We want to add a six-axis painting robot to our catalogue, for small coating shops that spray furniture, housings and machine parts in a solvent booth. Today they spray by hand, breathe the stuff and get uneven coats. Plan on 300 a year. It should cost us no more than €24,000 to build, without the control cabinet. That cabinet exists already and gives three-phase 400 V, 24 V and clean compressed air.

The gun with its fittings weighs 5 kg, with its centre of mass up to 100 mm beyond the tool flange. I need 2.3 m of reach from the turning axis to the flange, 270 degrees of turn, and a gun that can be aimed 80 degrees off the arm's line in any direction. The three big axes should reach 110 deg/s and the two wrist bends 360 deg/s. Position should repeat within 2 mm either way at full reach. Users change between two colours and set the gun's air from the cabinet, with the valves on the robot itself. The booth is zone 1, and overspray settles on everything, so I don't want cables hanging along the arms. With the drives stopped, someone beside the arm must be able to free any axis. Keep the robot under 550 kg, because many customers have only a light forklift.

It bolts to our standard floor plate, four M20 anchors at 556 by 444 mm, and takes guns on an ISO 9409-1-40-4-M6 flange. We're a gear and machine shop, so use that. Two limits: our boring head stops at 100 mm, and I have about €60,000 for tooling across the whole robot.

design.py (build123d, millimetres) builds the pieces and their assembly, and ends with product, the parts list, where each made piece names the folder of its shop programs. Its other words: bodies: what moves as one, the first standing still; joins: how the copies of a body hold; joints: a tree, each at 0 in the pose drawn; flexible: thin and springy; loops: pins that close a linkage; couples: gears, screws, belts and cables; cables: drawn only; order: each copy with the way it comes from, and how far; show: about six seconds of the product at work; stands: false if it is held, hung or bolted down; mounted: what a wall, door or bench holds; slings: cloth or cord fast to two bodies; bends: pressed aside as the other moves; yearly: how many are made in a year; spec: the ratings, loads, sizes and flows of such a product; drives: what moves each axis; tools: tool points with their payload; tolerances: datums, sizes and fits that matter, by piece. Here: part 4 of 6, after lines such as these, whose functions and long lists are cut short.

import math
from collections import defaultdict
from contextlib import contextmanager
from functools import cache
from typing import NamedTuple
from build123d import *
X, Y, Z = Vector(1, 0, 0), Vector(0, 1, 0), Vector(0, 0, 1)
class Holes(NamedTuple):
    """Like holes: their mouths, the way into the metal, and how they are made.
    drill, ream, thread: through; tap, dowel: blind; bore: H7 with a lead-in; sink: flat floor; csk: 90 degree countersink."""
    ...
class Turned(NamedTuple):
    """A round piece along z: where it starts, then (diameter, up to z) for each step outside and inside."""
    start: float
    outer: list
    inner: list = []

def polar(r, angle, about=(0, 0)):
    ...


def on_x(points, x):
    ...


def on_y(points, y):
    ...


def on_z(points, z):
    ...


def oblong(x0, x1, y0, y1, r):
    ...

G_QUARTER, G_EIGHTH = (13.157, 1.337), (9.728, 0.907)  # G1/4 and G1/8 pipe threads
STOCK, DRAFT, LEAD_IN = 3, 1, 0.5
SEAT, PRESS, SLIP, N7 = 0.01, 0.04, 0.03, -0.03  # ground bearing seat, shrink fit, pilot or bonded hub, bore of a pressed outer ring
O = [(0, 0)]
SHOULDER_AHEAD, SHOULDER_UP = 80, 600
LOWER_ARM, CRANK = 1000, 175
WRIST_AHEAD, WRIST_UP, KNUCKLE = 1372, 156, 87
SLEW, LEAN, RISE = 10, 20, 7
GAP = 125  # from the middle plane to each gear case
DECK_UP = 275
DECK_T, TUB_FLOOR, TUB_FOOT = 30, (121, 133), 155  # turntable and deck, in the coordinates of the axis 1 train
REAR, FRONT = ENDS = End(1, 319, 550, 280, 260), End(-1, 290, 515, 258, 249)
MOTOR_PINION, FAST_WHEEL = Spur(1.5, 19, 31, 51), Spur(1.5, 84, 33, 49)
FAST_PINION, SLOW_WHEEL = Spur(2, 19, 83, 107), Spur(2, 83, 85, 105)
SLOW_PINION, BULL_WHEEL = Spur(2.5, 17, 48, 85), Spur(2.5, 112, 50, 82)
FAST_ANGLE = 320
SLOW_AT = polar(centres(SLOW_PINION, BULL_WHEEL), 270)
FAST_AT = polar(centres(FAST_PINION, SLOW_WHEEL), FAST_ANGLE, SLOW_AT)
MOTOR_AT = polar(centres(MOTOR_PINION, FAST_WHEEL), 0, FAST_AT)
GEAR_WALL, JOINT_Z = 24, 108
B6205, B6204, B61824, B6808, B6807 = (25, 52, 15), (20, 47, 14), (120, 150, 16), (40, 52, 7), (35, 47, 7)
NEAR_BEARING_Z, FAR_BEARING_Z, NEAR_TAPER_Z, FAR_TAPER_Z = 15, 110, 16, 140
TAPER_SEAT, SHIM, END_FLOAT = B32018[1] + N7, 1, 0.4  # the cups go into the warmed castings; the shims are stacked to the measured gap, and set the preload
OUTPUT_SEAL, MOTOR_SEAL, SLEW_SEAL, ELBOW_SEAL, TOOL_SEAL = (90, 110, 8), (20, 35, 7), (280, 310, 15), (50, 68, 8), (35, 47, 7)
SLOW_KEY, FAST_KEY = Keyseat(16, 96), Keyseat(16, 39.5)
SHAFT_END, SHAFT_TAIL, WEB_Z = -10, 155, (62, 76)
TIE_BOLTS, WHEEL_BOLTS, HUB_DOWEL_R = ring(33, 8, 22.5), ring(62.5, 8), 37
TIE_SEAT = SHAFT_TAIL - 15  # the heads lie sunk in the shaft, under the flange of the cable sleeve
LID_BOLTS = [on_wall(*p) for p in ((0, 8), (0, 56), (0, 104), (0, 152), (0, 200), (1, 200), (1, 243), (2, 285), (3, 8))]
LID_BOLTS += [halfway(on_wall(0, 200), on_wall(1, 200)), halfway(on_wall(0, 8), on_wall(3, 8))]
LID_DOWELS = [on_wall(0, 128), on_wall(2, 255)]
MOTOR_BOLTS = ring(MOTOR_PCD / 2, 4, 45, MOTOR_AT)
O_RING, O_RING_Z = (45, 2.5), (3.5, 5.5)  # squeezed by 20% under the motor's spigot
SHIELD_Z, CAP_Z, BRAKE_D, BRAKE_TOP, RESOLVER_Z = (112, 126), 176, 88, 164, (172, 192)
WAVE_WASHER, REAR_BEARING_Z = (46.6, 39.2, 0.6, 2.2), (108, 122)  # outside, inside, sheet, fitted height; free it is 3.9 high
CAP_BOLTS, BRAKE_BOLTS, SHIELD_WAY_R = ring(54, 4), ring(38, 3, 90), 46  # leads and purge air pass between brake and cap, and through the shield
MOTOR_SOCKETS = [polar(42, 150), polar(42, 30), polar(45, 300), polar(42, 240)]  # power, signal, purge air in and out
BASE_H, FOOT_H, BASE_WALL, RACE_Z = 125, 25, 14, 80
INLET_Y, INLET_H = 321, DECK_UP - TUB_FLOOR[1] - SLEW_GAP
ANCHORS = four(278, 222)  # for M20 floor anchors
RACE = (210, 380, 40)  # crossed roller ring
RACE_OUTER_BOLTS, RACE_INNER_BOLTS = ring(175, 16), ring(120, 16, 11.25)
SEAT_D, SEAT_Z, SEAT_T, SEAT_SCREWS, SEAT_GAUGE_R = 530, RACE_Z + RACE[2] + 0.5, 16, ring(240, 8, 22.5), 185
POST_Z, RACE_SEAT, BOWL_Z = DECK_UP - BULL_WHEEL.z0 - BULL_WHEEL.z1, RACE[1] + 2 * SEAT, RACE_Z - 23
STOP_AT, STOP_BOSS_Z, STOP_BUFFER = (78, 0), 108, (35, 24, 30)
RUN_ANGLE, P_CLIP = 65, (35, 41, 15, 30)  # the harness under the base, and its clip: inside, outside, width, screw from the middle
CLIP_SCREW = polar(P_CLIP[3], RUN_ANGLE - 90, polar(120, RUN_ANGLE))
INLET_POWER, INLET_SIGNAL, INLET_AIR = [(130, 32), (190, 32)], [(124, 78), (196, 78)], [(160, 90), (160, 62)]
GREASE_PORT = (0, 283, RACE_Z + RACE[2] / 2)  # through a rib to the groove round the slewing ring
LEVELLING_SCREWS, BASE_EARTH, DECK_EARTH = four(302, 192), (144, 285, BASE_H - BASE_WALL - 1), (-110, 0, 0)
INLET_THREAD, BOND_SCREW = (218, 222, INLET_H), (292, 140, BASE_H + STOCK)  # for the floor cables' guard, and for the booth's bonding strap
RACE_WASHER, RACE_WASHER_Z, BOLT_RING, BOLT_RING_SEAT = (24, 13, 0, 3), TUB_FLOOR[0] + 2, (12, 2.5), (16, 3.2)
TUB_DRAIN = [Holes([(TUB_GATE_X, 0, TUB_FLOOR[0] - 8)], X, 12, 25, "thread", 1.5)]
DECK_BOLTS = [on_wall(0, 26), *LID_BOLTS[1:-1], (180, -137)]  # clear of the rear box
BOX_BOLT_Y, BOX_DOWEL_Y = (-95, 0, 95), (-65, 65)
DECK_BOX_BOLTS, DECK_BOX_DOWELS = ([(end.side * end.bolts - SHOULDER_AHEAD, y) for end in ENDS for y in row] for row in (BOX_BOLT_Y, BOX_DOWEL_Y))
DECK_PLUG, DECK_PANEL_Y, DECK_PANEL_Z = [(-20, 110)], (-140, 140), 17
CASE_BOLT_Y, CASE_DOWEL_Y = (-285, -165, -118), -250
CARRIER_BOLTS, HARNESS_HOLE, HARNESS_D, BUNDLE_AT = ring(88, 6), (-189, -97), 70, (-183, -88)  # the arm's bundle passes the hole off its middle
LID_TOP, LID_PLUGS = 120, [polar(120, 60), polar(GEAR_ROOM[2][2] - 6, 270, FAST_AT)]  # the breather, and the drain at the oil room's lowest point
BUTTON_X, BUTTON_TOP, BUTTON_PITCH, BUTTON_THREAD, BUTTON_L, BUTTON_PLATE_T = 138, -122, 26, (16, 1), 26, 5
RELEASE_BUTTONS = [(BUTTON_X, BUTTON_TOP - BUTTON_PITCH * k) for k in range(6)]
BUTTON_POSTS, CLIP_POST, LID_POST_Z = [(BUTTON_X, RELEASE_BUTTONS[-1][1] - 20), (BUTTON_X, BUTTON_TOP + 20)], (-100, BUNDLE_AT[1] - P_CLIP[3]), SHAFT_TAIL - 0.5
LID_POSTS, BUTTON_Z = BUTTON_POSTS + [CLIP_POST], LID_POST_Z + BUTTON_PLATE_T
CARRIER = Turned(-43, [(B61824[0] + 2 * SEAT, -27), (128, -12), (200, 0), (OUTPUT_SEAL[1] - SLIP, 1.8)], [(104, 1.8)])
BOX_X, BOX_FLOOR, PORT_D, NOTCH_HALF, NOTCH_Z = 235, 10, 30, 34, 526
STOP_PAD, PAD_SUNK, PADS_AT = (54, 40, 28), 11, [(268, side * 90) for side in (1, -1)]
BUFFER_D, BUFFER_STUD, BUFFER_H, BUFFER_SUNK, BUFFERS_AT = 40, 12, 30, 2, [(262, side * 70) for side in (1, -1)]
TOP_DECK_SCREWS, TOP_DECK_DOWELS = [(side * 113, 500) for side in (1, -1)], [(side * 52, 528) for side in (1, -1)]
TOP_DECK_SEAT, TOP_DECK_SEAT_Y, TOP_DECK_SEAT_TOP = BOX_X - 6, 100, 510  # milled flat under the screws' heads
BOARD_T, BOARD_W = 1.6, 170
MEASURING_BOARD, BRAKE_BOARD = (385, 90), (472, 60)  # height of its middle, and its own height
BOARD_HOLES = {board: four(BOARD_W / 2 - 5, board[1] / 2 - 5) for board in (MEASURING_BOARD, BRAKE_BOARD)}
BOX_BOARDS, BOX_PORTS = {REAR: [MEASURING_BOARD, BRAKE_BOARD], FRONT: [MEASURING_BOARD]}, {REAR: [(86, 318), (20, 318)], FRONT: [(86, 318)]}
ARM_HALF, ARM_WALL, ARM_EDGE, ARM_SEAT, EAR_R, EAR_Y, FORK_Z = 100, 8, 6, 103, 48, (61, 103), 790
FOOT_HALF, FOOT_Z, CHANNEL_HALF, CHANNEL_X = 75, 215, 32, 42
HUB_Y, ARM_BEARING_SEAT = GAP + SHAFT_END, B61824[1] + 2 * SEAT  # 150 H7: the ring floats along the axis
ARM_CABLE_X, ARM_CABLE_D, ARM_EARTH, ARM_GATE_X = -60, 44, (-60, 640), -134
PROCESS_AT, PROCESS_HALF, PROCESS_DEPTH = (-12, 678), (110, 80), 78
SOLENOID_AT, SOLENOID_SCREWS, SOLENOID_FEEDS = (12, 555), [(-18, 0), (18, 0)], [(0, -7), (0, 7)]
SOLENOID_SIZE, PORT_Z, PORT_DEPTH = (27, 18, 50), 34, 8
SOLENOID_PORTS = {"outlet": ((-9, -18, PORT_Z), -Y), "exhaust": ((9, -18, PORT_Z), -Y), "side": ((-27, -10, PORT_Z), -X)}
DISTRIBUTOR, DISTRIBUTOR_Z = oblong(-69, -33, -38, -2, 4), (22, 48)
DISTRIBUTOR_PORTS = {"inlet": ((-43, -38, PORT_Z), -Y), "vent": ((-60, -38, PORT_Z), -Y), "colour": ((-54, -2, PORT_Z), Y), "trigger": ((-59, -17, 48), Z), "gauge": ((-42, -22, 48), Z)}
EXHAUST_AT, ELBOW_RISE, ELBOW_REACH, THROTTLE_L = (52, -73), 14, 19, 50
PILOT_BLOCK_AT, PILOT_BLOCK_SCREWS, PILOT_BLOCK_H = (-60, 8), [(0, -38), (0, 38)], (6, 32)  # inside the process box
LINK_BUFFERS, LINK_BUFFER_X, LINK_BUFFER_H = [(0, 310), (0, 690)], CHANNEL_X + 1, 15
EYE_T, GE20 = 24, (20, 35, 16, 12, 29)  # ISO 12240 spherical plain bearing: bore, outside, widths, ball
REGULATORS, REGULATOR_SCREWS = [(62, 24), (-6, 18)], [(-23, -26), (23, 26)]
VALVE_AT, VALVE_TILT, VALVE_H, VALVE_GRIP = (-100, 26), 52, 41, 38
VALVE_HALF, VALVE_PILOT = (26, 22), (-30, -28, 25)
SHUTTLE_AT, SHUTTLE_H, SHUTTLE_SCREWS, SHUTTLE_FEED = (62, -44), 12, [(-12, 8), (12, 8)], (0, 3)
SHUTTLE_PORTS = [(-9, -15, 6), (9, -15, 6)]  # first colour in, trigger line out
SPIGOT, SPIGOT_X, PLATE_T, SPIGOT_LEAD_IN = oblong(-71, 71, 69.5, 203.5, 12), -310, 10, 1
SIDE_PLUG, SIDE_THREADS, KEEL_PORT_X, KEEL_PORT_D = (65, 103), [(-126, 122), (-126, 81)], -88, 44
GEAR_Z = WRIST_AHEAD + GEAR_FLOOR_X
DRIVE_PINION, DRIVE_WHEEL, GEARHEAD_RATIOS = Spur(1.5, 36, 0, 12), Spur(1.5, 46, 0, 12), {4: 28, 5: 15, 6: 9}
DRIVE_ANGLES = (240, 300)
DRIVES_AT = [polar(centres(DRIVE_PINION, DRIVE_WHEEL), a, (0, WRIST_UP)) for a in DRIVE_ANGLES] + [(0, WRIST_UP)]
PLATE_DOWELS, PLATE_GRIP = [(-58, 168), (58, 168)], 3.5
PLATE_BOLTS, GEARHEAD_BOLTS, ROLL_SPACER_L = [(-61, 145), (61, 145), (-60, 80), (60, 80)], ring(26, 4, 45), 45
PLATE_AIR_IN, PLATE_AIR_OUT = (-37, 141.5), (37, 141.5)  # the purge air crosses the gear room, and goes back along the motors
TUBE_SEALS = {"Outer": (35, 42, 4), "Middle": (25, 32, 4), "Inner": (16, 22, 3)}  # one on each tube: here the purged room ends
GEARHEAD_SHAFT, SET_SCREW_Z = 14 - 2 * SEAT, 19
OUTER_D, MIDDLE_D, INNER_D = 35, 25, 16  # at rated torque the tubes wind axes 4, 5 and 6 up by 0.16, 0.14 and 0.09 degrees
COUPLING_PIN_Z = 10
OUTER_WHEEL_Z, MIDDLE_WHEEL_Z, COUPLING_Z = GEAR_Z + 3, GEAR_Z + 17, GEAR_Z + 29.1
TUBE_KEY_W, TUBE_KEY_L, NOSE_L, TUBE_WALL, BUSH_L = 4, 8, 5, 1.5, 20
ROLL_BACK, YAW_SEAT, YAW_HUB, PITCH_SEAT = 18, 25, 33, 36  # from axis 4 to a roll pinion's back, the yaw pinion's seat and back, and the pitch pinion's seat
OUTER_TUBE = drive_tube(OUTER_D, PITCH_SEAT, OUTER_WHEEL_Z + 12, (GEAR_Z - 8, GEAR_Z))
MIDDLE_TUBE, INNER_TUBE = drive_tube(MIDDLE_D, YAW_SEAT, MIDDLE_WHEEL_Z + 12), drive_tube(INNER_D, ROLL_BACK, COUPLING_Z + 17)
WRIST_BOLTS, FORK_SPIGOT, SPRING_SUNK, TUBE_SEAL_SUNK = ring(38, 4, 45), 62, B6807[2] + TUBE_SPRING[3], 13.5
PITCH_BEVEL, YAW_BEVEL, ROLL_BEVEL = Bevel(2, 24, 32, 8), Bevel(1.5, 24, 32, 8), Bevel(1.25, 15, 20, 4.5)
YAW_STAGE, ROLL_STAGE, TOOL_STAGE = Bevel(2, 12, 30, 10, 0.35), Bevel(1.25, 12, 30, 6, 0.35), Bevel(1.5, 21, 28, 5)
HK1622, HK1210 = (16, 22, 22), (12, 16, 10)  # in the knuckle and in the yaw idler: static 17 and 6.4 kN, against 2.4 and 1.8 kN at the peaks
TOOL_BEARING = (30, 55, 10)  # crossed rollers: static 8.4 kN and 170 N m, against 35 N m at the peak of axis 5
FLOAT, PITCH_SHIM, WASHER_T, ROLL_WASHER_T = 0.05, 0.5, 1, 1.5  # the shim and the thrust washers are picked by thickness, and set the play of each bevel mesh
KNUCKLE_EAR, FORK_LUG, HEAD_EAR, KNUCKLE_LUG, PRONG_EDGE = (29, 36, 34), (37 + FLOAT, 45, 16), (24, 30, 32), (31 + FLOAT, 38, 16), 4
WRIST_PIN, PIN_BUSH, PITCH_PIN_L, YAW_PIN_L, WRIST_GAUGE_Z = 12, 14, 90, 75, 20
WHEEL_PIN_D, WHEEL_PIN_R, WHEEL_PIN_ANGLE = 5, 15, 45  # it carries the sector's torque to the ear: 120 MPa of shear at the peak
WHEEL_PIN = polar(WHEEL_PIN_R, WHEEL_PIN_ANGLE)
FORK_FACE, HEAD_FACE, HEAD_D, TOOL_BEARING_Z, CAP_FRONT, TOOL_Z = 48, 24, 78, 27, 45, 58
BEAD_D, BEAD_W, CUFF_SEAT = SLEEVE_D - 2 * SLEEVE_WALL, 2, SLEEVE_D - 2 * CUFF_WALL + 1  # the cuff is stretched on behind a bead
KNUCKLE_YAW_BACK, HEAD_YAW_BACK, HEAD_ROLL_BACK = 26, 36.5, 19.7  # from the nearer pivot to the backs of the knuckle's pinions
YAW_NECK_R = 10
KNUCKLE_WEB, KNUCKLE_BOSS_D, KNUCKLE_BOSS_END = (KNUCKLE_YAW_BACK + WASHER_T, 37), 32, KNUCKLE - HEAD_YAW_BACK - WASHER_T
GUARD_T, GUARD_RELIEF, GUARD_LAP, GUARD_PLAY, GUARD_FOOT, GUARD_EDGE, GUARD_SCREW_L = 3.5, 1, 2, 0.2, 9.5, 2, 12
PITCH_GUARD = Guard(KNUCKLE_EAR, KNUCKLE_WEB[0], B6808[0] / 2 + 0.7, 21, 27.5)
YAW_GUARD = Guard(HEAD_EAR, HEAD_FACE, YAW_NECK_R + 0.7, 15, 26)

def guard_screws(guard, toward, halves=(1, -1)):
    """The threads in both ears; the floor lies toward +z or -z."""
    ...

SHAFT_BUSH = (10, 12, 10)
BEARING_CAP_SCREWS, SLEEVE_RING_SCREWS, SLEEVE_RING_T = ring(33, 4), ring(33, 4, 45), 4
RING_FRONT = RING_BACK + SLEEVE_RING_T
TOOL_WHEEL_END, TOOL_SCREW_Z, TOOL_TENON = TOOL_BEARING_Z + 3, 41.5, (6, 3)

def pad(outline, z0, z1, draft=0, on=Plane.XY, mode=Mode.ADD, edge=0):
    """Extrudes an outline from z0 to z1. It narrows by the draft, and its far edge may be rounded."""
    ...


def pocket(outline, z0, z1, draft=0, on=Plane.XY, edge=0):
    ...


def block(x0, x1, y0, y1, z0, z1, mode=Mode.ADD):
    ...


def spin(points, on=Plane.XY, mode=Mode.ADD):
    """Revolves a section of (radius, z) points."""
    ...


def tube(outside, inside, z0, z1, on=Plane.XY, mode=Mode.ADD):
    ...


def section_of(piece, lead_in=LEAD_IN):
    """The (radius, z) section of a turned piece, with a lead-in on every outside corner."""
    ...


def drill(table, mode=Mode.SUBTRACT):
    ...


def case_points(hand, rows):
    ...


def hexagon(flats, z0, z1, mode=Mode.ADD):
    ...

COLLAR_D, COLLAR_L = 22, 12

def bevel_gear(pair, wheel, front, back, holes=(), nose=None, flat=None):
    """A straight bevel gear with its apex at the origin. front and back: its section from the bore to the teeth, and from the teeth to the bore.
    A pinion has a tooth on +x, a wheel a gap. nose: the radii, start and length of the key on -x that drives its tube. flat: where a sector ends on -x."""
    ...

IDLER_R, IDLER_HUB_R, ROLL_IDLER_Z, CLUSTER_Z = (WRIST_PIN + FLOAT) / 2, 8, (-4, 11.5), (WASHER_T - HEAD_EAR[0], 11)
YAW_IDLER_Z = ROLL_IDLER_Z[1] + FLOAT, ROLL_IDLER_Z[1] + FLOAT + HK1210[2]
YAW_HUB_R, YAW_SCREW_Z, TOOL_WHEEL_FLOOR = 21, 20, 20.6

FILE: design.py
def make_roll_bevel_idler():
    hub, back = ROLL_IDLER_Z
    return bevel_gear(ROLL_BEVEL, 1, [(IDLER_R, hub), (IDLER_HUB_R, hub), (IDLER_HUB_R, 7.6)], [(11, back), (IDLER_R, back)])


def make_roll_bevel_cluster():
    """The wheel of the roll stage, and facing it on the same hub the pinion of the tool stage."""
    far, back = CLUSTER_Z
    hub = [(IDLER_R, 0), (IDLER_HUB_R + 1, 0)]
    with BuildPart() as part:
        add(bevel_gear(ROLL_STAGE, 1, [*hub, (IDLER_HUB_R + 1, 6.7)], [(16, back), (IDLER_R, back)]))
        add(bevel_gear(TOOL_STAGE, 0, [*hub, (IDLER_HUB_R + 1, 18)], [(13.5, -far), (IDLER_R, -far)]).rotate(Axis.Y, 180))
    return part.part


def make_tool_bevel_wheel():
    pilot, (wide, high) = (TOOL_BEARING[0] - SLIP) / 2, TOOL_TENON
    with BuildPart() as part:
        add(bevel_gear(TOOL_STAGE, 1, [(4, TOOL_WHEEL_FLOOR), (6.5, TOOL_WHEEL_FLOOR), (9, 19.7)],
                       [(18.5, 19), (18.5, TOOL_BEARING_Z), (pilot, TOOL_BEARING_Z), (pilot, TOOL_WHEEL_END - LEAD_IN), (pilot - LEAD_IN, TOOL_WHEEL_END), (4, TOOL_WHEEL_END)]))
        for side in (1, -1):
            block(side * 5, side * (pilot - 1), FLOAT - wide / 2, wide / 2 - FLOAT, TOOL_WHEEL_END, TOOL_WHEEL_END + high)
        chamfer(part.edges().group_by(Axis.Z)[-1].filter_by(Axis.X), LEAD_IN)
    return part.part


def make_yaw_bevel_pinion():
    r = MIDDLE_D / 2
    return bevel_gear(YAW_BEVEL, 0, [(10.3, 18.5)], [(15, 26), (15, YAW_HUB), (r, YAW_HUB), (r, YAW_SEAT), (10.3, YAW_SEAT)], nose=(r - TUBE_WALL + FLOAT, r + 1, YAW_SEAT, NOSE_L))


def make_knuckle_yaw_pinion():
    r, face = HK1622[0] / 2 + SEAT, ROLL_BACK + ROLL_WASHER_T
    return bevel_gear(YAW_BEVEL, 0, [(r, face), (11, face)], [(15, KNUCKLE_YAW_BACK), (r, KNUCKLE_YAW_BACK)], nose=(SHAFT_BUSH[1] / 2 + FLOAT, r + 1, face, NOSE_L))


def make_yaw_pinion_shaft():
    """The pinion of the yaw stage, cut on a hollow shaft that is the race of its needle bush."""
    r, bore, face, end = HK1622[0] / 2 - SEAT / 2, SHAFT_BUSH[1] / 2, HEAD_ROLL_BACK + ROLL_WASHER_T, KNUCKLE - ROLL_BACK - ROLL_WASHER_T
    with BuildPart() as part:
        add(bevel_gear(YAW_STAGE, 0, [(bore, YAW_SEAT + 2), (bore - 0.8, YAW_SEAT + 2), (bore - 0.8, face)], [(YAW_NECK_R, 31.5), (YAW_NECK_R, HEAD_YAW_BACK), (r, HEAD_YAW_BACK), (r, end - LEAD_IN), (r - LEAD_IN, end), (bore, end)]))
        block(-TUBE_KEY_W / 2, TUBE_KEY_W / 2, 0, -2 * r, end - NOSE_L - LEAD_IN, end, Mode.SUBTRACT)
    return part.part


def make_yaw_bevel_idler():
    (front, back), r = YAW_IDLER_Z, HK1210[1] / 2
    return bevel_gear(YAW_BEVEL, 1, [(r, front), (12.5, front), (15, 14.4)], [(19, back), (r, back)])


def sector(pair, face, web, rim, ear, flat, holes=()):
    """A wheel with teeth only as far round as its pinion goes. The pivot centres it, and a pin in the ear enters its radial slot."""
    back = ear[0] - FLOAT
    with BuildPart() as part:
        add(bevel_gear(pair, 1, [(IDLER_R, face), (web, face)], [*rim, (rim[-1][0], back), (IDLER_R, back)], holes, flat=flat))
        pocket([(*polar(WHEEL_PIN_R + run, WHEEL_PIN_ANGLE), WHEEL_PIN_D / 2 + SEAT) for run in (-0.5, 0.5)], back, back - 6.5)
    return part.part


def make_yaw_bevel_wheel():
    return sector(YAW_STAGE, CLUSTER_Z[1] + WASHER_T, 18.5, [(27, 17.5), (YAW_HUB_R, 17.5)], HEAD_EAR, 10, [Holes([(0, YAW_HUB_R, YAW_SCREW_Z)], -Y, 4, YAW_HUB_R)])


def make_pitch_bevel_wheel():
    return sector(PITCH_BEVEL, YAW_IDLER_Z[1] + WASHER_T, 22.5, [(28.5, 28)], KNUCKLE_EAR, 13)


def make_pitch_bevel_pinion():
    hub, r, shoulder, end = (B6808[0] + SEAT) / 2, OUTER_D / 2, FORK_FACE - PITCH_SHIM, FORK_FACE + B6808[2] + 1
    return bevel_gear(PITCH_BEVEL, 0, [(15.3, 27)], [(hub, 34), (hub, 39), (21.5, 40.5), (21.5, shoulder), (hub, shoulder), (hub, end - LEAD_IN), (hub - LEAD_IN, end), (r, end), (r, PITCH_SEAT), (15.3, PITCH_SEAT)],
                      nose=(r - TUBE_WALL + FLOAT, r + 1, PITCH_SEAT, TUBE_KEY_L - 0.6))


MANIFOLD = (65, 18)


def make_purge_unit():
    """The outlet of the purge: relief valve, flow switch and pressure switch on a manifold that opens into the front box"""
    with BuildPart() as part:
        pad(oblong(-BOARD_W / 2, BOARD_W / 2, -45, 45, 4), 0, 3)
        block(-MANIFOLD[0], MANIFOLD[0], -MANIFOLD[1], MANIFOLD[1], 3, 32)
        pad(oblong(-58, -22, 14, 44, 4), 3, 36)
        pad([(35, 26, 17)], 3, 38, edge=3)
        drill([Holes(on_z(BOARD_HOLES[MEASURING_BOARD], 0), Z, 3.4, 3), Holes([(-MANIFOLD[0], 0, 18)], X, 10, 12)])
    return part.part


def make_pilot_block():
    """Two proportional valves for the regulators and one 3/2 valve for the second colour"""
    with BuildPart() as part:
        pad(oblong(-22, 22, -45, 45, 4), 0, PILOT_BLOCK_H[0])
        for y in (-21, 0, 21):
            pad(oblong(-22, 22, y - 10, y + 10, 2), *PILOT_BLOCK_H)
        drill([Holes(on_z(PILOT_BLOCK_SCREWS, 0), Z, 5.5, PILOT_BLOCK_H[0])])
    return part.part


def make_air_regulator():
    with BuildPart() as part:
        pad(oblong(-30, 30, -35, 35, 7), 0, 68, edge=3)
        spin([(17, 64), (19, 68), (0, 68), (0, 64)], mode=Mode.SUBTRACT)
        tube(16, 0, 64, 76)
        drill([Holes(on_z(REGULATOR_SCREWS, 68), -Z, 5.5, 68), Holes(on_z(REGULATOR_SCREWS, 68), -Z, 9.5, 15)])
    return part.part


def make_colour_valve():
    """A manifold with a square valve body, two round actuators, and the nipples for paint and pilot air."""
    (long, wide), (pilot_x, *pilot) = VALVE_HALF, VALVE_PILOT

    def across(y, z, way=X):
        return Plane((0, y, z), z_dir=way)

    with BuildPart() as part:
        pad(oblong(-long, long, -wide, wide, 3), 0, VALVE_H, edge=2)
        block(-17, 13, wide, wide + 4, 6, VALVE_H - 3)
        pad(oblong(-20, 16, wide + 4, 77, 4), 3, VALVE_H, edge=3)
        spin(section_of(Turned(16, [(24, 20), (34, 46), (30, 56)]), 2), across(54, 22))
        spin(section_of(Turned(long, [(22, 30), (32, 58), (26, 66), (10, 72)]), 2), across(5, 20))
        for y, z, start, end in ((68, 25, 20, 46), (-14, 14, long, 60)):
            spin(section_of(Turned(start, [(13, start + 9), (9, end)], [(0, start + 9), (4, end)])), across(y, z, -X))
        for x in (-9, 7):
            spin(section_of(Turned(77, [(8, 84)])), Plane((x, 0, 22), z_dir=Y))
        pad(oblong(2, 16, pilot[0] - 6, 2 - wide, 2), pilot[1] - 7, pilot[1] + 7)
        spin(section_of(Turned(-3, [(11, 16), (9, -pilot_x)], [(0, 18), (6, -pilot_x)])), across(*pilot, -X))
        drill([Holes([(side * 16, 0, VALVE_H) for side in (1, -1)], -Z, d, depth) for d, depth in ((5.5, VALVE_H), (9.5, VALVE_H - VALVE_GRIP))])
    return part.part


def port_holes(ports):
    return [Holes([at], -out, G_EIGHTH[0], PORT_DEPTH) for at, out in ports.values()]


def make_solenoid_valve():
    long, wide, high = SOLENOID_SIZE
    with BuildPart() as part:
        pad(oblong(-long, long, -wide, wide, 2.5), 0, high, edge=2)
        drill([Holes(on_z(SOLENOID_SCREWS, high), -Z, 5.5, high), Holes(on_z(SOLENOID_SCREWS, high), -Z, 9.5, 15), *port_holes(SOLENOID_PORTS)])
    return part.part


def make_air_distributor():
    at, out = SOLENOID_PORTS["side"]
    with BuildPart() as part:
        pad(DISTRIBUTOR, *DISTRIBUTOR_Z, edge=1.5)
        spin([(0, -6), (G_EIGHTH[0] / 2, -6), (G_EIGHTH[0] / 2, 0), (6.5, 0), (6.5, 8), (0, 8)], Plane(at, z_dir=out))
        drill(port_holes(DISTRIBUTOR_PORTS))
    return part.part


def make_elbow_fitting():
    """Its tube leaves along x."""
    with BuildPart() as part:
        tube(G_EIGHTH[0], 0, -6, 0)
        hexagon(13, 0, 6)
        pad([(0, 0, 6)], 6, ELBOW_RISE + 7, edge=1.5)
        spin(section_of(Turned(0, [(10, ELBOW_REACH - 3), (11, ELBOW_REACH)], [(0, 7), (6, ELBOW_REACH)])), Plane((0, 0, ELBOW_RISE), z_dir=X))
        drill([Holes(on_z(O, -6), Z, 5, ELBOW_RISE + 9), Holes([(8, 0, ELBOW_RISE)], -X, 4, 8)])
    return part.part


def make_throttle_valve():
    with BuildPart() as part:
        spin(section_of(Turned(-6, [(G_EIGHTH[0], 0), (11, THROTTLE_L)], [(4, THROTTLE_L - 12), (6, THROTTLE_L)])))
        for z in (0, THROTTLE_L - 20):
            hexagon(13, z, z + 7)
        tube(4, 0, -6, THROTTLE_L, mode=Mode.SUBTRACT)
    return part.part


def make_shuttle_valve():
    with BuildPart() as part:
        pad(oblong(-20, 20, -15, 15, 2), 0, SHUTTLE_H, edge=1)
        drill([Holes(on_z(SHUTTLE_SCREWS, SHUTTLE_H), -Z, 5.5, SHUTTLE_H), Holes(SHUTTLE_PORTS, Y, 6, 12)])
    return part.part


def make_silencer():
    with BuildPart() as part:
        spin([(2.5, -6), (G_EIGHTH[0] / 2, -6), (G_EIGHTH[0] / 2, 4), (3.5, 18), (0, 18), (0, 0), (2.5, 0)])
        hexagon(13, 0, 4)
    return part.part


# ================================================================ where every copy sits, what it moves with, and the order of assembly
PLACES, BODIES, JOINS, STEPS, SCREWS = defaultdict(list), defaultdict(list), [], [[]], {}


def place(name, where, body, *joins):
    """One more copy of a piece; joins are (other copy, how)."""
    PLACES[name].append(where)
    copy = f"{name}-{len(PLACES[name])}"
    BODIES[body].append(copy)
    JOINS.extend([copy, other, how] for other, how in joins)
    return copy


def point(frame, at):
    return [round(v, 4) for v in (frame * Pos(*at)).position]


def heading(frame, way):
    return [round(v, 7) for v in (frame * Pos(*way)).position - frame.position]


def step(frame, way, travel, *copies):
    STEPS[-1].append({"put": list(copies), "from": heading(frame, way), "travel": travel})
    return copies[0]


def by_way(*moves):
    """The last step comes round a corner."""
    STEPS[-1][-1] = {"put": STEPS[-1][-1]["put"], "path": list(moves)}


@contextmanager
def aside(name, frame, way, travel):
    """What is put inside is built on the bench first, and then comes as one."""
    STEPS.append([])
    yield
    steps = STEPS.pop()
    STEPS[-1].append({"group": name, "steps": steps})
    step(frame, way, travel, "@" + name)


def facing(at, out, x=None):
    return Plane(at, x_dir=x, z_dir=out).location


def up(z):
    return Pos(0, 0, z)


FLIP = Rot(180, 0, 0)
SCREW_KINDS = {"Cap": "ISO4762", "Button": "ISO7380", "Countersunk": "ISO10642", "Set": "ISO4026"}


def screws(kind, d, length, frame, points, out, body):
    name = f"{kind} screw M{d}x{length}"
    SCREWS[name] = {"bought": f"{SCREW_KINDS[kind]} M{d}x{length}"}
    step(frame, out, length + 1, *(place(name, frame * facing(at, out), body) for at in points))


def dowels(name, frame, points, out, body, into, x=None):
    step(frame, out, 20, *(place(name, frame * facing(at, out, x), body, (into, "press")) for at in points))


def pin_pair(frame, points, out, body, into):
    """A round pin locates; the other is relieved toward it, and only clocks."""
    near, far = points
    dowels("Dowel 8x20", frame, [near], out, body, into)
    dowels("Diamond pin", frame, [far], out, body, into, Vector(near) - Vector(far))


def bearing(name, where, fixed, turning, shaft=None):
    """Both rings of a bearing: pressed on its shaft, and sliding in an H7 bore."""
    return place(f"Bearing {name} outer ring", where, fixed), place(f"Bearing {name} inner ring", where, turning, *[(shaft, "press")] * bool(shaft))


WORLD = Location()
BASE = Rot(0, 0, SLEW)
TURRET = Pos(-SHOULDER_AHEAD, 0, 0)
SHOULDER = TURRET * up(SHOULDER_UP)
DECK = up(DECK_UP) * FLIP
LEFT_CASE, RIGHT_CASE = (SHOULDER * facing((0, side * GAP, 0), Y * side, -X * side) for side in (-1, 1))
LOWER = SHOULDER * Rot(0, LEAN, 0)
CRANKED = SHOULDER * Rot(0, RISE, 0)
LINK = CRANKED * Pos(CRANK, 0, 0) * Rot(0, LEAN - RISE, 0)
UPPER = LOWER * up(LOWER_ARM) * Rot(0, RISE - LEAN, 0)
WRIST = UPPER * facing((-WRIST_AHEAD, 0, WRIST_UP), X, Y)
HEAD = WRIST * facing((0, 0, -KNUCKLE), -Z, Y)
PROCESS = LOWER * facing((PROCESS_AT[0], -ARM_SEAT, PROCESS_AT[1]), -Y, X)
SOLENOID = LOWER * facing((SOLENOID_AT[0], -ARM_SEAT, SOLENOID_AT[1]), -Y, X)
ACROSS = facing((0, 0, 0), Y, X)
TRAINS = {1: DECK, 3: LEFT_CASE, 2: RIGHT_CASE}
MOTORS = {axis: frame * Pos(*MOTOR_AT) * FLIP for axis, frame in TRAINS.items()}
SERVOS = {axis: UPPER * facing((SPIGOT_X + PLATE_T + ROLL_SPACER_L * (axis == 6), y, z), X, Y) for axis, (y, z) in zip((4, 5, 6), DRIVES_AT)}
PLATE_INLET = UPPER * facing((SPIGOT_X + PLATE_T, *PLATE_AIR_IN), X, Y)
BOXES = {REAR: TURRET, FRONT: TURRET * Rot(0, 0, 180)}
PANELS = {end: at * facing((end.x, 0, 0), X, Y) for end, at in BOXES.items()}
EARTHS = {"base": BASE * facing(BASE_EARTH, -Z, X), "shoulder": DECK * facing(DECK_EARTH, -Z, -X), "lower arm": LOWER * facing(on_y([ARM_EARTH], ARM_WALL - ARM_HALF)[0], Y, Z)}
PURGE = BOXES[FRONT] * facing((FRONT.posts, 0, MEASURING_BOARD[0]), X, Y)
BOARDS = {board: TURRET * facing((REAR.posts, 0, board[0]), X, Y) for board in BOARD_HOLES}
GROMMET_T, GROMMETS = 8, {  # where each closes a wall round its cables, and the size of the hole
    "Feed grommet": (BOXES[REAR] * facing((BOX_X + 1, *BOX_PORTS[REAR][0]), X, Y), PORT_D),
    "Resolver grommet": (BOXES[REAR] * facing((BOX_X + 1, *BOX_PORTS[REAR][1]), X, Y), PORT_D),
    "Purge grommet": (BOXES[FRONT] * facing((BOX_X + 1, *BOX_PORTS[FRONT][0]), X, Y), PORT_D),
    "Shoulder grommet": (RIGHT_CASE * Pos(*HARNESS_HOLE, 3), HARNESS_D),
    "Arm foot grommet": (LOWER * Pos(ARM_CABLE_X, 0, FOOT_Z + 0.5), ARM_CABLE_D),
    "Arm top grommet": (LOWER * Pos(ARM_CABLE_X, 0, FORK_Z - ARM_WALL), ARM_CABLE_D),
    "Keel grommet": (UPPER * Pos(KEEL_PORT_X, 0, 9.5), KEEL_PORT_D)}


def grommet(name, body, into, way, travel):
    step(GROMMETS[name][0], way, travel, place(name, GROMMETS[name][0], body, (into, "press")))


def in_mesh(turn, line, driver, driven):
    """The turn of a gear that meshes with one at this turn; line is the way from that one to it."""
    return line + 180 + 180 / driven.teeth - (turn - line) * driver.teeth / driven.teeth


def build_motor(axis, turn):
    at, rotor = MOTORS[axis], f"rotor {axis}"
    step(at, Z, 60, place("O-ring", at * up(-sum(O_RING_Z) / 2), "shoulder"))
    with aside(f"motor {axis}", at, Z, 60):
        housing = step(at, Z, 1, place("Motor housing", at, "shoulder"))
        step(at, Z, 100, place("Motor stator", at, "shoulder", (housing, "glue")), place("Motor windings", at, "shoulder"))
        step(at, Z, 115, *(front := bearing(6204, at * up(5), "shoulder", rotor)))
        with aside(rotor, at, Z, 170):
            shaft = step(at, Z, 1, place("Motor shaft", at, rotor, (front[1], "press")))
            step(at, Z, 165, place("Motor rotor", at, rotor, (shaft, "glue")))
        step(at, Z, 90, *bearing(6204, at * up(REAR_BEARING_Z[0]), "shoulder", rotor, shaft=shaft))
        step(at, Z, 90, place("Wave washer", at * up(REAR_BEARING_Z[1]), "shoulder"))
        step(at, Z, 90, place("Motor shield", at, "shoulder"))
        step(at, Z, 70, place("Brake disc", at, rotor, (shaft, "press")), place("Brake body", at, "shoulder"))
        screws("Cap", 5, 45, at, on_z(BRAKE_BOLTS, BRAKE_TOP), Z, "shoulder")
        step(at, Z, 25, place("Resolver rotor", at, rotor, (shaft, "glue")))
        with aside(f"motor cap {axis}", at, Z, 70):
            cap = step(at, Z, 1, place("Motor cap", at, "shoulder"))
            step(at, -Z, 70, place("Resolver stator", at, "shoulder", (cap, "glue")))
            sockets = "Motor power socket", "Motor signal socket", "Return fitting" if axis == 3 else "Purge fitting", "Purge fitting"
            step(at, Z, 30, *(place(name, at * Pos(*xy, CAP_Z), "shoulder") for name, xy in zip(sockets, MOTOR_SOCKETS)))
        screws("Cap", 4, 75, at, on_z(CAP_BOLTS, CAP_Z), Z, "shoulder")
        step(at, -Z, 60, place("Motor seal", at * up(4) * FLIP, "shoulder", (housing, "press")))
        step(at, -Z, 25, place("Motor pinion", TRAINS[axis] * Pos(*MOTOR_AT) * Rot(0, 0, turn), rotor, (shaft, "press")))
    screws("Cap", 8, 25, TRAINS[axis], on_z(MOTOR_BOLTS, -12), -Z, "shoulder")
    if axis == 1:
        by_way([0, 0, 215], [0, 150, 0])


BEARING_SEATS = {-1: up(NEAR_BEARING_Z), 1: up(FAR_BEARING_Z + B6205[2]) * FLIP}


def build_pinion_shaft(axis, speed, where, key, way, ends=(-1, 1)):
    """Wheel and bearings are pressed on at the bench; of a roller bearing only the inner ring."""
    body = f"{speed.lower()} shaft {axis}"
    with aside(body, where, way, 130):
        shaft = step(where, Z, 1, place(f"{speed} pinion shaft", where, body))
        step(where, X, 15, place("Wheel key", where * up(key.z), body))
        step(where, Z if speed == "Slow" else -Z, 45, place(f"{speed} wheel", where, body, (shaft, "press")))
        for end in ends:
            at = where * BEARING_SEATS[end]
            step(where, Z * end, 20, *(bearing(6205, at, "shoulder", body, shaft=shaft) if speed == "Fast" else [place("Bearing NJ205 inner ring", at, body, (shaft, "press"))]))
    return shaft


def roller_ring(slow, end, into):
    """An outer ring is pressed home with its rollers; the shaft floats between the two."""
    step(slow, -Z * end, 100, place("Bearing NJ205 outer ring", slow * up(END_FLOAT * (end == 1)) * BEARING_SEATS[end], "shoulder", (into, "press")))

def build_output(axis, where, body, tapers):
    with aside(f"output {axis}", where, Z, 130):
        shaft = step(where, Z, 1, place("Output shaft", where, body))
        dowels("Diamond pin", where, [(HUB_DOWEL_R, 0, SHAFT_END + 11)], -Z, body, shaft, X)
        step(where, Z, 110, place("Bull wheel", where, body))
        screws("Cap", 10, 25, where, on_z(WHEEL_BOLTS, WEB_Z[1]), Z, body)
        for out, at in zip((-Z, Z), tapers):
            step(where, out, 65, place("Bearing 32018 inner ring", at, body, (shaft, "press")))


def train_turns(bull):
    slow = in_mesh(bull, 270, BULL_WHEEL, SLOW_PINION)
    fast = in_mesh(slow, FAST_ANGLE, SLOW_WHEEL, FAST_PINION)
    return Pos(*SLOW_AT) * Rot(0, 0, slow), Pos(*FAST_AT) * Rot(0, 0, fast), in_mesh(fast, 0, FAST_WHEEL, MOTOR_PINION)


def build_gear_case(axis, name, hand, body, turn):
    at, (slow, fast, pinion) = TRAINS[axis], train_turns(turn)
    tapers = at * up(NEAR_TAPER_Z), at * up(FAR_TAPER_Z) * FLIP
    with aside(f"gear case {axis}", at, Z, 60):
        case = step(at, Z, 1, place(name, at, "shoulder"))
        step(at, -Z, 20, place("Output seal", at * up(2), "shoulder", (case, "press")))
        step(at, Z, 100, place("Bearing 32018 outer ring", tapers[0], "shoulder", (case, "press")))
        pin_pair(at, on_z(LID_DOWELS, JOINT_Z - 11), Z, "shoulder", case)
        roller_ring(at * slow, -1, case)
        fast_shaft = build_pinion_shaft(axis, "Fast", at * fast, FAST_KEY, Z, [-1])
        build_output(axis, at * Rot(0, 0, turn), body, tapers)
        build_pinion_shaft(axis, "Slow", at * slow, SLOW_KEY, Z)
        step(at, Z, 100, *bearing(6205, at * fast * BEARING_SEATS[1], "shoulder", f"fast shaft {axis}", shaft=fast_shaft))  # warmed: it overhangs the slow wheel
        with aside(f"gear lid {axis}", at, Z, 55):
            lid = step(at, Z, 1, place("Gear lid", at, "shoulder"))
            roller_ring(at * slow, 1, lid)
            step(at, -Z, 40, place("Output shim", at * up(FAR_TAPER_Z), "shoulder"))
            step(at, -Z, 40, place("Bearing 32018 outer ring", tapers[1], "shoulder", (lid, "press")))
            step(at, Z, 20, place("Output seal", at * up(SHAFT_TAIL - 1) * FLIP, "shoulder", (lid, "press")))
        screws("Cap", 8, 30, at, on_z(LID_BOLTS, LID_TOP), Z, "shoulder")
        step(at, Z, 15, *(place(plug, at * Pos(*xy, LID_TOP), "shoulder") for plug, xy in zip(("Breather", "Oil plug"), LID_PLUGS)))
        if axis == 2:
            grommet("Shoulder grommet", "shoulder", case, -Z, 15)
        if axis == 3:
            carrier = step(at, -Z, 50, place("Bearing carrier", at, "shoulder"))
            screws("Cap", 8, 25, at, on_z(CARRIER_BOLTS, -12), -Z, "shoulder")
            step(at, -Z, 20, *bearing(61824, at * up(CARRIER.start), "lower arm", "shoulder", shaft=carrier))
        build_motor(axis, pinion)
    screws("Cap", 10, 35, at, on_z(case_points(hand, CASE_BOLT_Y), 15), Z, "shoulder")


def build_base():
    with aside("base", BASE, Z, 1):
        step(BASE, Z, 1, place("Base", BASE, "base"))
        step(BASE, -Z, 125, place("Earth stud", EARTHS["base"], "base"))
        step(BASE, -Z, 60, place("Harness clip", BASE * facing((*CLIP_SCREW, BOWL_Z), -Z, polar(1, RUN_ANGLE - 90)), "base"))
        screws("Cap", 6, 10, BASE, on_z([CLIP_SCREW], BOWL_Z - 2), -Z, "base")
    step(BASE, Z, FOOT_H + 1, *(place("Anchor bolt", BASE * Pos(*xy, FOOT_H), "base") for xy in ANCHORS))
    screws("Button", 5, 14, BASE, [BOND_SCREW], Z, "base")
    inlets = ["Power socket"] * 2 + ["Signal socket", "Valve socket", "Purge inlet", "Air fitting", "Grease nipple"]
    step(BASE, Y, 20, *(place(name, BASE * facing(at, Y), "base") for name, at in zip(inlets, on_y(INLET_POWER + INLET_SIGNAL + INLET_AIR, INLET_Y) + [GREASE_PORT])))
    step(BASE, Z, 60, place("Slewing bearing outer ring", BASE * up(RACE_Z), "base"), place("Slewing bearing inner ring", up(RACE_Z), "shoulder"))
    screws("Cap", 12, 45, BASE, on_z(RACE_OUTER_BOLTS, RACE_Z + RACE[2] - 13), Z, "base")
    pin = step(BASE, Z, 75, place("Stop pin", BASE * Pos(*STOP_AT, STOP_BOSS_Z), "base", ("Base-1", "press")))
    step(BASE, Z, 40, place("Stop buffer", BASE * Pos(*STOP_AT, STOP_BOSS_Z), "base", (pin, "press")))
    seat = step(BASE, Z, 30, place("Seat ring", BASE * up(SEAT_Z), "base"))
    screws("Countersunk", 8, 25, BASE, on_z(SEAT_SCREWS, SEAT_Z + SEAT_T), Z, "base")
    step(BASE, Z, 20, place("Slewing seal", BASE * up(RACE_Z + RACE[2] + SLEW_SEAL[2]) * FLIP, "base", (seat, "press")))


def build_turntable():
    (slow, fast, pinion), post = train_turns(-SLEW), BASE * up(POST_Z)
    with aside("turntable", WORLD, Z, 60):
        tub = step(WORLD, Z, 1, place("Turntable", DECK, "shoulder"))
        step(DECK, Z, 60, place("Output seal", DECK * up(TUB_FLOOR[1]) * FLIP, "shoulder", (tub, "press")))
        step(DECK, -X, 15, place("Oil plug", DECK * facing(TUB_DRAIN[0].at[0], -X), "shoulder"))
        roller_ring(DECK * slow, 1, tub)
        pin_pair(DECK, on_z(LID_DOWELS, DECK_T + 11), -Z, "shoulder", tub)
    for name, z in (("Bolt O-ring", RACE_WASHER_Z + BOLT_RING_SEAT[1] - BOLT_RING[1] / 2), ("Hardened washer", RACE_WASHER_Z)):
        step(DECK, -Z, 100, *(place(name, DECK * facing(at, -Z), "shoulder") for at in on_z(RACE_INNER_BOLTS, z)))
    screws("Cap", 12, 60, DECK, on_z(RACE_INNER_BOLTS, RACE_WASHER_Z - RACE_WASHER[3]), -Z, "shoulder")
    build_pinion_shaft(1, "Fast", DECK * fast, FAST_KEY, -Z)
    build_pinion_shaft(1, "Slow", DECK * slow, SLOW_KEY, -Z)
    by_way([0, 0, 28], heading(DECK, (0, 80, 0)), [0, 0, 110])  # its wheel slides in under the fast wheel
    build_output(1, post, "base", ())
    screws("Cap", 12, 180, post, on_z(TIE_BOLTS, TIE_SEAT), Z, "base")
    step(post, Z, 65, place("Cable sleeve", post * up(SHAFT_TAIL), "base", ("Output shaft-1", "press")))
    with aside("deck", WORLD, Z, 70):
        deck = step(WORLD, Z, 1, place("Deck", DECK, "shoulder"))
        step(WORLD, Z, 20, place("Output seal", DECK * up(2), "shoulder", (deck, "press")))
        roller_ring(DECK * slow, -1, deck)
        for pair in (DECK_BOX_DOWELS[:2], DECK_BOX_DOWELS[2:]):
            pin_pair(DECK, on_z(pair, 11), -Z, "shoulder", deck)
        for name, end, ports, pin in (("Rear", REAR, ("Feed", "Resolver"), "Dowel 8x20"), ("Front", FRONT, ("Purge",), "Diamond pin")):
            box = step(WORLD, Z, 10, place(f"{name} box", BOXES[end], "shoulder"))
            screws("Cap", 12, 40, BOXES[end], [(end.bolts, y, DECK_UP - DECK_T + 13) for y in BOX_BOLT_Y], -Z, "shoulder")
            for port in ports:
                grommet(f"{port} grommet", "shoulder", box, Z, 90)
            for side in (1, -1):
                dowels(pin, BOXES[end], [(end.bolts, side * (GAP - 11), SHOULDER_UP + CASE_DOWEL_Y)], Y * side, "shoulder", box, X)
        dowels("Dowel 8x20", TURRET, on_x(TOP_DECK_DOWELS, BOX_X + 11), -X, "shoulder", "Rear box-1")
        step(WORLD, Z, 20, *(place("Stop pad", TURRET * Pos(*xy, REAR.top - PAD_SUNK), "shoulder", ("Rear box-1", "glue")) for xy in PADS_AT))
        step(WORLD, Z, 20, *(place("Front buffer", BOXES[FRONT] * Pos(*xy, FRONT.top - BUFFER_SUNK), "shoulder") for xy in BUFFERS_AT))
    screws("Cap", 8, 30, DECK, on_z(DECK_BOLTS, 13), -Z, "shoulder")
    step(WORLD, -X, 15, place("Top deck", TURRET, "shoulder"))
    screws("Cap", 6, 16, TURRET, on_x(TOP_DECK_SCREWS, TOP_DECK_SEAT), -X, "shoulder")
    by_way([-140, 0, 0], [0, 0, 100])
    step(WORLD, Z, 40, place("Earth stud", EARTHS["shoulder"], "shoulder"))
    step(WORLD, Z, 15, place("Breather", DECK * Pos(*DECK_PLUG[0]) * FLIP, "shoulder"))


def build_right_lid():
    """Sleeve and clip for the arm's harness, and the brake release buttons."""
    at = RIGHT_CASE
    step(at, Z, 65, place("Cable sleeve", at * up(SHAFT_TAIL), "lower arm", ("Output shaft-3", "press")))
    step(at, Z, 45, place("Harness clip", at * Pos(*CLIP_POST, LID_POST_Z) * Rot(0, 0, -90), "shoulder"))
    screws("Cap", 6, 10, at, on_z([CLIP_POST], LID_POST_Z + 2), Z, "shoulder")
    step(at, Z, 10, place("Button plate", at * up(LID_POST_Z), "shoulder"))
    screws("Button", 5, 14, at, on_z(BUTTON_POSTS, BUTTON_Z), Z, "shoulder")
    step(at, Z, BUTTON_L + 1, *(place("Release button", at * Pos(*xy, BUTTON_Z), "shoulder") for xy in RELEASE_BUTTONS))


def build_lower_arm():
    with aside("lower arm", WORLD, Y, 45):
        arm = step(WORLD, Z, 1, place("Lower arm", LOWER, "lower arm"))
        for side in (1, -1):
            step(LOWER, -Y * side, 15, place("Elbow seal", LOWER * facing((0, side * (EAR_Y[0] + 0.5), LOWER_ARM), Y * side), "lower arm", (arm, "press")))
        grommet("Arm foot grommet", "lower arm", arm, -Z, 340)
        grommet("Arm top grommet", "lower arm", arm, Z, 270)
        step(LOWER, Y, 220, place("Earth stud", EARTHS["lower arm"], "lower arm"))
        step(LOWER, X, 85, *(place("Link buffer", LOWER * facing(at, X), "lower arm") for at in on_x(LINK_BUFFERS, LINK_BUFFER_X)))
        with aside("crank", WORLD, Y, 50):
            crank = step(WORLD, Z, 1, place("Crank", CRANKED * ACROSS * up(-HUB_Y), "crank"))
            pin = step(WORLD, -Y, 80, place("Crank pin", LINK * ACROSS, "crank", (crank, "press")))
        by_way([0, 50, 0], heading(LOWER, (200, 0, -100)))
    screws("Cap", 12, 180, LEFT_CASE * Rot(0, 0, -RISE), on_z(TIE_BOLTS, TIE_SEAT), Z, "crank")
    with aside("link", WORLD, Y, 25):
        shank = step(WORLD, Z, 1, place("Link tube", LINK, "link"))
        eyes = [step(LINK, -way, 25, place("Link eye", LINK * facing((0, 0, z), Y, way), "link", (shank, "weld"))) for z, way in ((0, Z), (LOWER_ARM, -Z))]  # MAG, in a jig that sets the centres
        step(WORLD, Y, 25, *bearing("GE20", LINK * ACROSS, "link", "crank", shaft=pin))
        step(WORLD, Y, 25, *(top := bearing("GE20", LINK * up(LOWER_ARM) * ACROSS, "link", "upper arm")))
        step(WORLD, Y, 20, *(place("Circlip", LINK * up(z) * ACROSS * up(GE20[3] / 2), "link", (eye, "snap")) for z, eye in zip((0, LOWER_ARM), eyes)))
    step(WORLD, Y, 10, place("Crank pin washer", LINK * ACROSS * up(GE20[2] / 2), "crank"))
    screws("Cap", 8, 20, LINK, [(0, GE20[2] / 2 + 2, 0)], Y, "crank")
    step(WORLD, Y, 80, place("Link pin", UPPER * facing((CRANK, 0, 0), -Y, X), "upper arm", (top[1], "press")))
    for side in (1, -1):
        step(WORLD, Y * side, 60, place("Link spacer", UPPER * facing((CRANK, 0, 0), Y * side), "upper arm"))


def build_wrist_drive():
    arm = step(WRIST, Z, 1, place("Tapered arm", UPPER, "upper arm"))
    step(WRIST, Z, 50, place("Outer tube seal", WRIST * up(GEAR_Z - TUBE_SEAL_SUNK), "upper arm", (arm, "press")))
    step(WRIST, Z, 45, place("Tube spring", WRIST * up(GEAR_Z - SPRING_SUNK), "upper arm"))
    step(WRIST, Z, 45, *(rear := bearing(6807, WRIST * up(GEAR_Z - B6807[2]), "upper arm", "outer tube")))
    step(WRIST, -Z, 25, place("Wrist fork", WRIST, "upper arm"))
    screws("Cap", 5, 20, WRIST, on_z(WRIST_BOLTS, FORK_FACE), -Z, "upper arm")
    step(WRIST, -Z, 75, *(front := bearing(6808, WRIST * up(FORK_FACE), "upper arm", "outer tube")))
    for name, size, pinion, bush, within in (("Outer", OUTER_TUBE, "Pitch", "Bush 25x32", "Middle"), ("Middle", MIDDLE_TUBE, "Yaw", "Bush 16x22", "Inner"), ("Inner", INNER_TUBE, "Roll", None, None)):
        body, rear_bush = f"{name.lower()} tube", size.outer[-1][1] - BUSH_L
        with aside(body, WRIST, -Z, 1100):
            shaft = step(WRIST, Z, 1, place(f"{name} drive tube", WRIST, body))
            if within:
                step(WRIST, Z, 30, place(f"{within} tube seal", WRIST * up(rear_bush - LEAD_IN - TUBE_SEALS[within][2]), body, (shaft, "press")))
                for way, z in ((-Z, size.start), (Z, rear_bush)):
                    step(WRIST, way, BUSH_L + 1, place(bush, WRIST * up(z), body, (shaft, "press")))
            for washer, z in {"Outer": [], "Middle": [("Thrust sleeve", YAW_HUB)], "Inner": [("Roll spacer", ROLL_BACK)]}[name]:
                step(WRIST, -Z, 20, place(washer, WRIST * up(z), body))
            step(WRIST, -Z, 25, place(f"{pinion} bevel pinion", WRIST * Rot(0, 0, 180), body, (shaft, "glue")))
            if name == "Outer":
                step(WRIST, Z, 1000, place("Pitch shim", WRIST * up(FORK_FACE - PITCH_SHIM), body))
    JOINS.extend([[rear[1], "Outer drive tube-1", "press"], [front[1], "Pitch bevel pinion-1", "press"]])
    for name, size, z in (("Outer", OUTER_TUBE, OUTER_WHEEL_Z), ("Middle", MIDDLE_TUBE, MIDDLE_WHEEL_Z)):
        body, (bore, end) = f"{name.lower()} tube", size.inner[-1]
        wheel = step(WRIST, Z, 55, place(f"{name} tube wheel", WRIST * up(z), body, (f"{name} drive tube-1", "glue")))
        step(WRIST, Z, 45, place("Tube key", WRIST * Pos(bore / 2 + 0.05, 0, end), body, (wheel, "glue")))
    coupling = step(WRIST, Z, 25, place("Roll coupling", WRIST * up(COUPLING_Z), "inner tube", ("Inner drive tube-1", "glue")))
    step(WRIST, Y, 30, place("Coupling pin", WRIST * facing((0, -12, COUPLING_Z + COUPLING_PIN_Z), Y), "inner tube", (coupling, "press")))
    pin_pair(UPPER, on_x(PLATE_DOWELS, SPIGOT_X - 11), X, "upper arm", arm)
    with aside("wrist motors", WRIST, Z, 50):
        step(WRIST, Z, 1, place("Motor plate", UPPER * facing((SPIGOT_X, 0, 0), X, Y), "upper arm"))
        step(WRIST, Z, 10, place("Purge fitting", PLATE_INLET, "upper arm"))
        step(WRIST, Z, 10, place("Roll motor spacer", SERVOS[6] * up(-ROLL_SPACER_L), "upper arm"))
        for (axis, at), angle in zip(SERVOS.items(), (*DRIVE_ANGLES, None)):
            turn, body = (in_mesh(0, angle, DRIVE_WHEEL, DRIVE_PINION), f"gearhead {axis}") if angle else (0, "inner tube")
            step(at, Z, 45, place("Wrist gearhead output", at * Rot(0, 0, turn), body), place("Wrist motor rotor", at, f"rotor {axis}"),
                 *(place(f"Wrist motor {part}", at, "upper arm") for part in ("case", "stator", "brake", "resolver")))
            screws("Cap", 5, 16 if angle else 60, at, on_z(GEARHEAD_BOLTS, 5 - PLATE_T - ROLL_SPACER_L * (axis == 6)), -Z, "upper arm")
            if angle:
                pinion = at * Rot(0, 0, turn) * (up(-39) if axis == 4 else up(-13) * FLIP)
                step(at, -Z, 30, place("Drive pinion", pinion, body))
                screws("Set", 5, 6, pinion, [(0, GEARHEAD_SHAFT / 2 + 6, SET_SCREW_Z)], Y, body)
    screws("Cap", 6, 16, UPPER, on_x(PLATE_BOLTS, SPIGOT_X + PLATE_GRIP), X, "upper arm")


def build_wrist():
    """At each bend the bevel wheels nest on one side of the pin, as their pinions do on the tubes."""
    pitch_side, yaw_side = WRIST * facing((0, 0, 0), -X, Z), HEAD * facing((0, 0, 0), X, -Z)
    rear_end, front_end = WRIST * facing((0, 0, 0), -Z, -X), WRIST * facing((0, 0, -KNUCKLE), Z, Y)

    def bushes(side, lug, body, into):
        for at in (side, side * FLIP):
            step(at, -Z, 12, place("Bush 12x14", at * up(lug[0]), body, (into, "press")))

    bushes(pitch_side, FORK_LUG, "upper arm", "Wrist fork-1")
    with aside("knuckle", WRIST, -Z, 60):
        knuckle = step(WRIST, Z, 1, place("Wrist knuckle", WRIST, "knuckle"))
        bushes(yaw_side, KNUCKLE_LUG, "knuckle", knuckle)
        step(WRIST, Z, 90, place("Needle bush HK1622", rear_end * up((KNUCKLE_WEB[0] + KNUCKLE_BOSS_END) / 2), "knuckle", (knuckle, "press")))
        with aside("knuckle tube", WRIST, -Z, 85):
            hollow = step(front_end, Z, 1, place("Yaw pinion shaft", front_end, "knuckle tube"))
            for end in (front_end, rear_end):
                step(front_end, Z, 40, place("Bush 10x12", end * up(YAW_SEAT + 2), "knuckle tube", (hollow, "press")))
            step(front_end, Z, 35, place("Yaw washer", front_end * up(HEAD_YAW_BACK), "knuckle tube"))
        step(rear_end, -Z, 65, place("Yaw washer", rear_end * up(KNUCKLE_YAW_BACK), "knuckle tube"))
        step(rear_end, -Z, 65, place("Knuckle yaw pinion", rear_end, "knuckle tube", (hollow, "glue")))
        shaft = step(WRIST, -Z, 85, place("Knuckle shaft", rear_end * Rot(0, 0, 180), "knuckle shaft"))
        for end, name, back in ((rear_end, "Knuckle", ROLL_BACK), (front_end, "Head", HEAD_ROLL_BACK)):
            step(end, -Z, 60, place("Roll washer", end * up(back), "knuckle shaft"))
            step(end, -Z, 65, place(f"{name} roll pinion", end, "knuckle shaft", (shaft, "glue")))
        with aside("knuckle wheels", pitch_side, X, 65):
            idler = step(pitch_side, Z, 1, place("Yaw bevel idler", pitch_side, "yaw idler"))
            step(pitch_side, Z, 15, place("Needle bush HK1210", pitch_side * up(sum(YAW_IDLER_Z) / 2), "yaw idler", (idler, "press")))
            step(pitch_side, Z, 15, place("Idler washer", pitch_side * up(YAW_IDLER_Z[1] + FLOAT), "knuckle"))
            step(pitch_side, Z, 15, place("Pitch bevel wheel", pitch_side, "knuckle"))
            step(pitch_side, -Z, 15, place("Roll bevel idler", pitch_side, "roll idler 4"))
        dowels("Wheel pin", pitch_side, on_z([WHEEL_PIN], KNUCKLE_EAR[0] - 6), Z, "knuckle", knuckle)
        collar = pitch_side * up(FLOAT - KNUCKLE_EAR[0])
        step(collar, X, 50, place("Pin collar", collar, "knuckle"))
        step(collar, X, 45, place("Idler spacer", collar * up(COLLAR_L), "knuckle"))
    step(pitch_side, Z, PITCH_PIN_L + 5, place("Wrist pin", pitch_side * up(-PITCH_PIN_L / 2), "knuckle", (knuckle, "press")))
    screws("Set", 6, 6, collar, [(0, WRIST_PIN / 2 + 6, COLLAR_L / 2)], Y, "knuckle")
    with aside("head", HEAD, Z, 55):
        head = step(HEAD, Z, 1, place("Wrist head", HEAD, "head"))
        step(HEAD, Z, 15, *(rings := bearing("CRB3010", HEAD * up(TOOL_BEARING_Z), "head", "tool flange")))
        cap = step(HEAD, Z, 10, place("Bearing cap", HEAD, "head"))
        screws("Countersunk", 4, 12, HEAD, on_z(BEARING_CAP_SCREWS, CAP_FRONT), Z, "head")
        step(HEAD, Z, 10, place("Tool seal", HEAD * up(CAP_FRONT) * FLIP, "head", (cap, "press")))
        step(HEAD, Z, 20, place("Tool flange", HEAD, "tool flange", (rings[1], "press")))
        step(HEAD, -Z, 65, place("Tool bevel wheel", HEAD, "tool flange"))
        screws("Cap", 8, 20, HEAD, on_z(O, TOOL_SCREW_Z), Z, "tool flange")
        with aside("head wheels", yaw_side, X, 55):
            step(yaw_side, Z, 1, place("Yaw bevel wheel", yaw_side, "head"))
            step(yaw_side, -Z, 15, place("Cluster washer", yaw_side * up(CLUSTER_Z[1] + FLOAT), "head"))
            step(yaw_side, -Z, 15, place("Roll bevel cluster", yaw_side, "roll idler 5"))
            step(yaw_side, -Z, 15, place("Cluster washer", yaw_side * up(-HEAD_EAR[0]), "head"))
        dowels("Wheel pin", yaw_side, on_z([WHEEL_PIN], HEAD_EAR[1] - 12.25), Z, "head", head)
    step(yaw_side, Z, YAW_PIN_L + 5, place("Head pin", yaw_side * up(-YAW_PIN_L / 2), "head", (head, "press")))
    screws("Set", 4, 12, yaw_side, [(0, WRIST_PIN / 2 + 12, YAW_SCREW_Z)], Y, "head")
    for name, guard, at, body in (("Pitch guard", PITCH_GUARD, WRIST, "knuckle"), ("Yaw guard", YAW_GUARD, HEAD * FLIP, "head")):
        for half in (at, at * Rot(0, 0, 180)):
            step(half, Y, 50, place(name, half, body))
            for holes in guard_screws(guard, -1, [1]):
                screws("Set", holes.d, GUARD_SCREW_L, half, [Vector(holes.at[0]) + holes.way * LEAD_IN], -holes.way, body)
    sleeve = step(HEAD, Z, 200, place("Wrist sleeve", WRIST, "upper arm", ("Wrist fork-1", "clamp")))
    step(HEAD, Z, 200, place("Band clamp", WRIST * up(FORK_FACE + BEAD_W + 0.5), "upper arm", (sleeve, "clamp")))
    step(HEAD, Z, 15, place("Sleeve ring", HEAD, "head"))
    screws("Countersunk", 4, 12, HEAD, on_z(SLEEVE_RING_SCREWS, RING_FRONT), Z, "head")
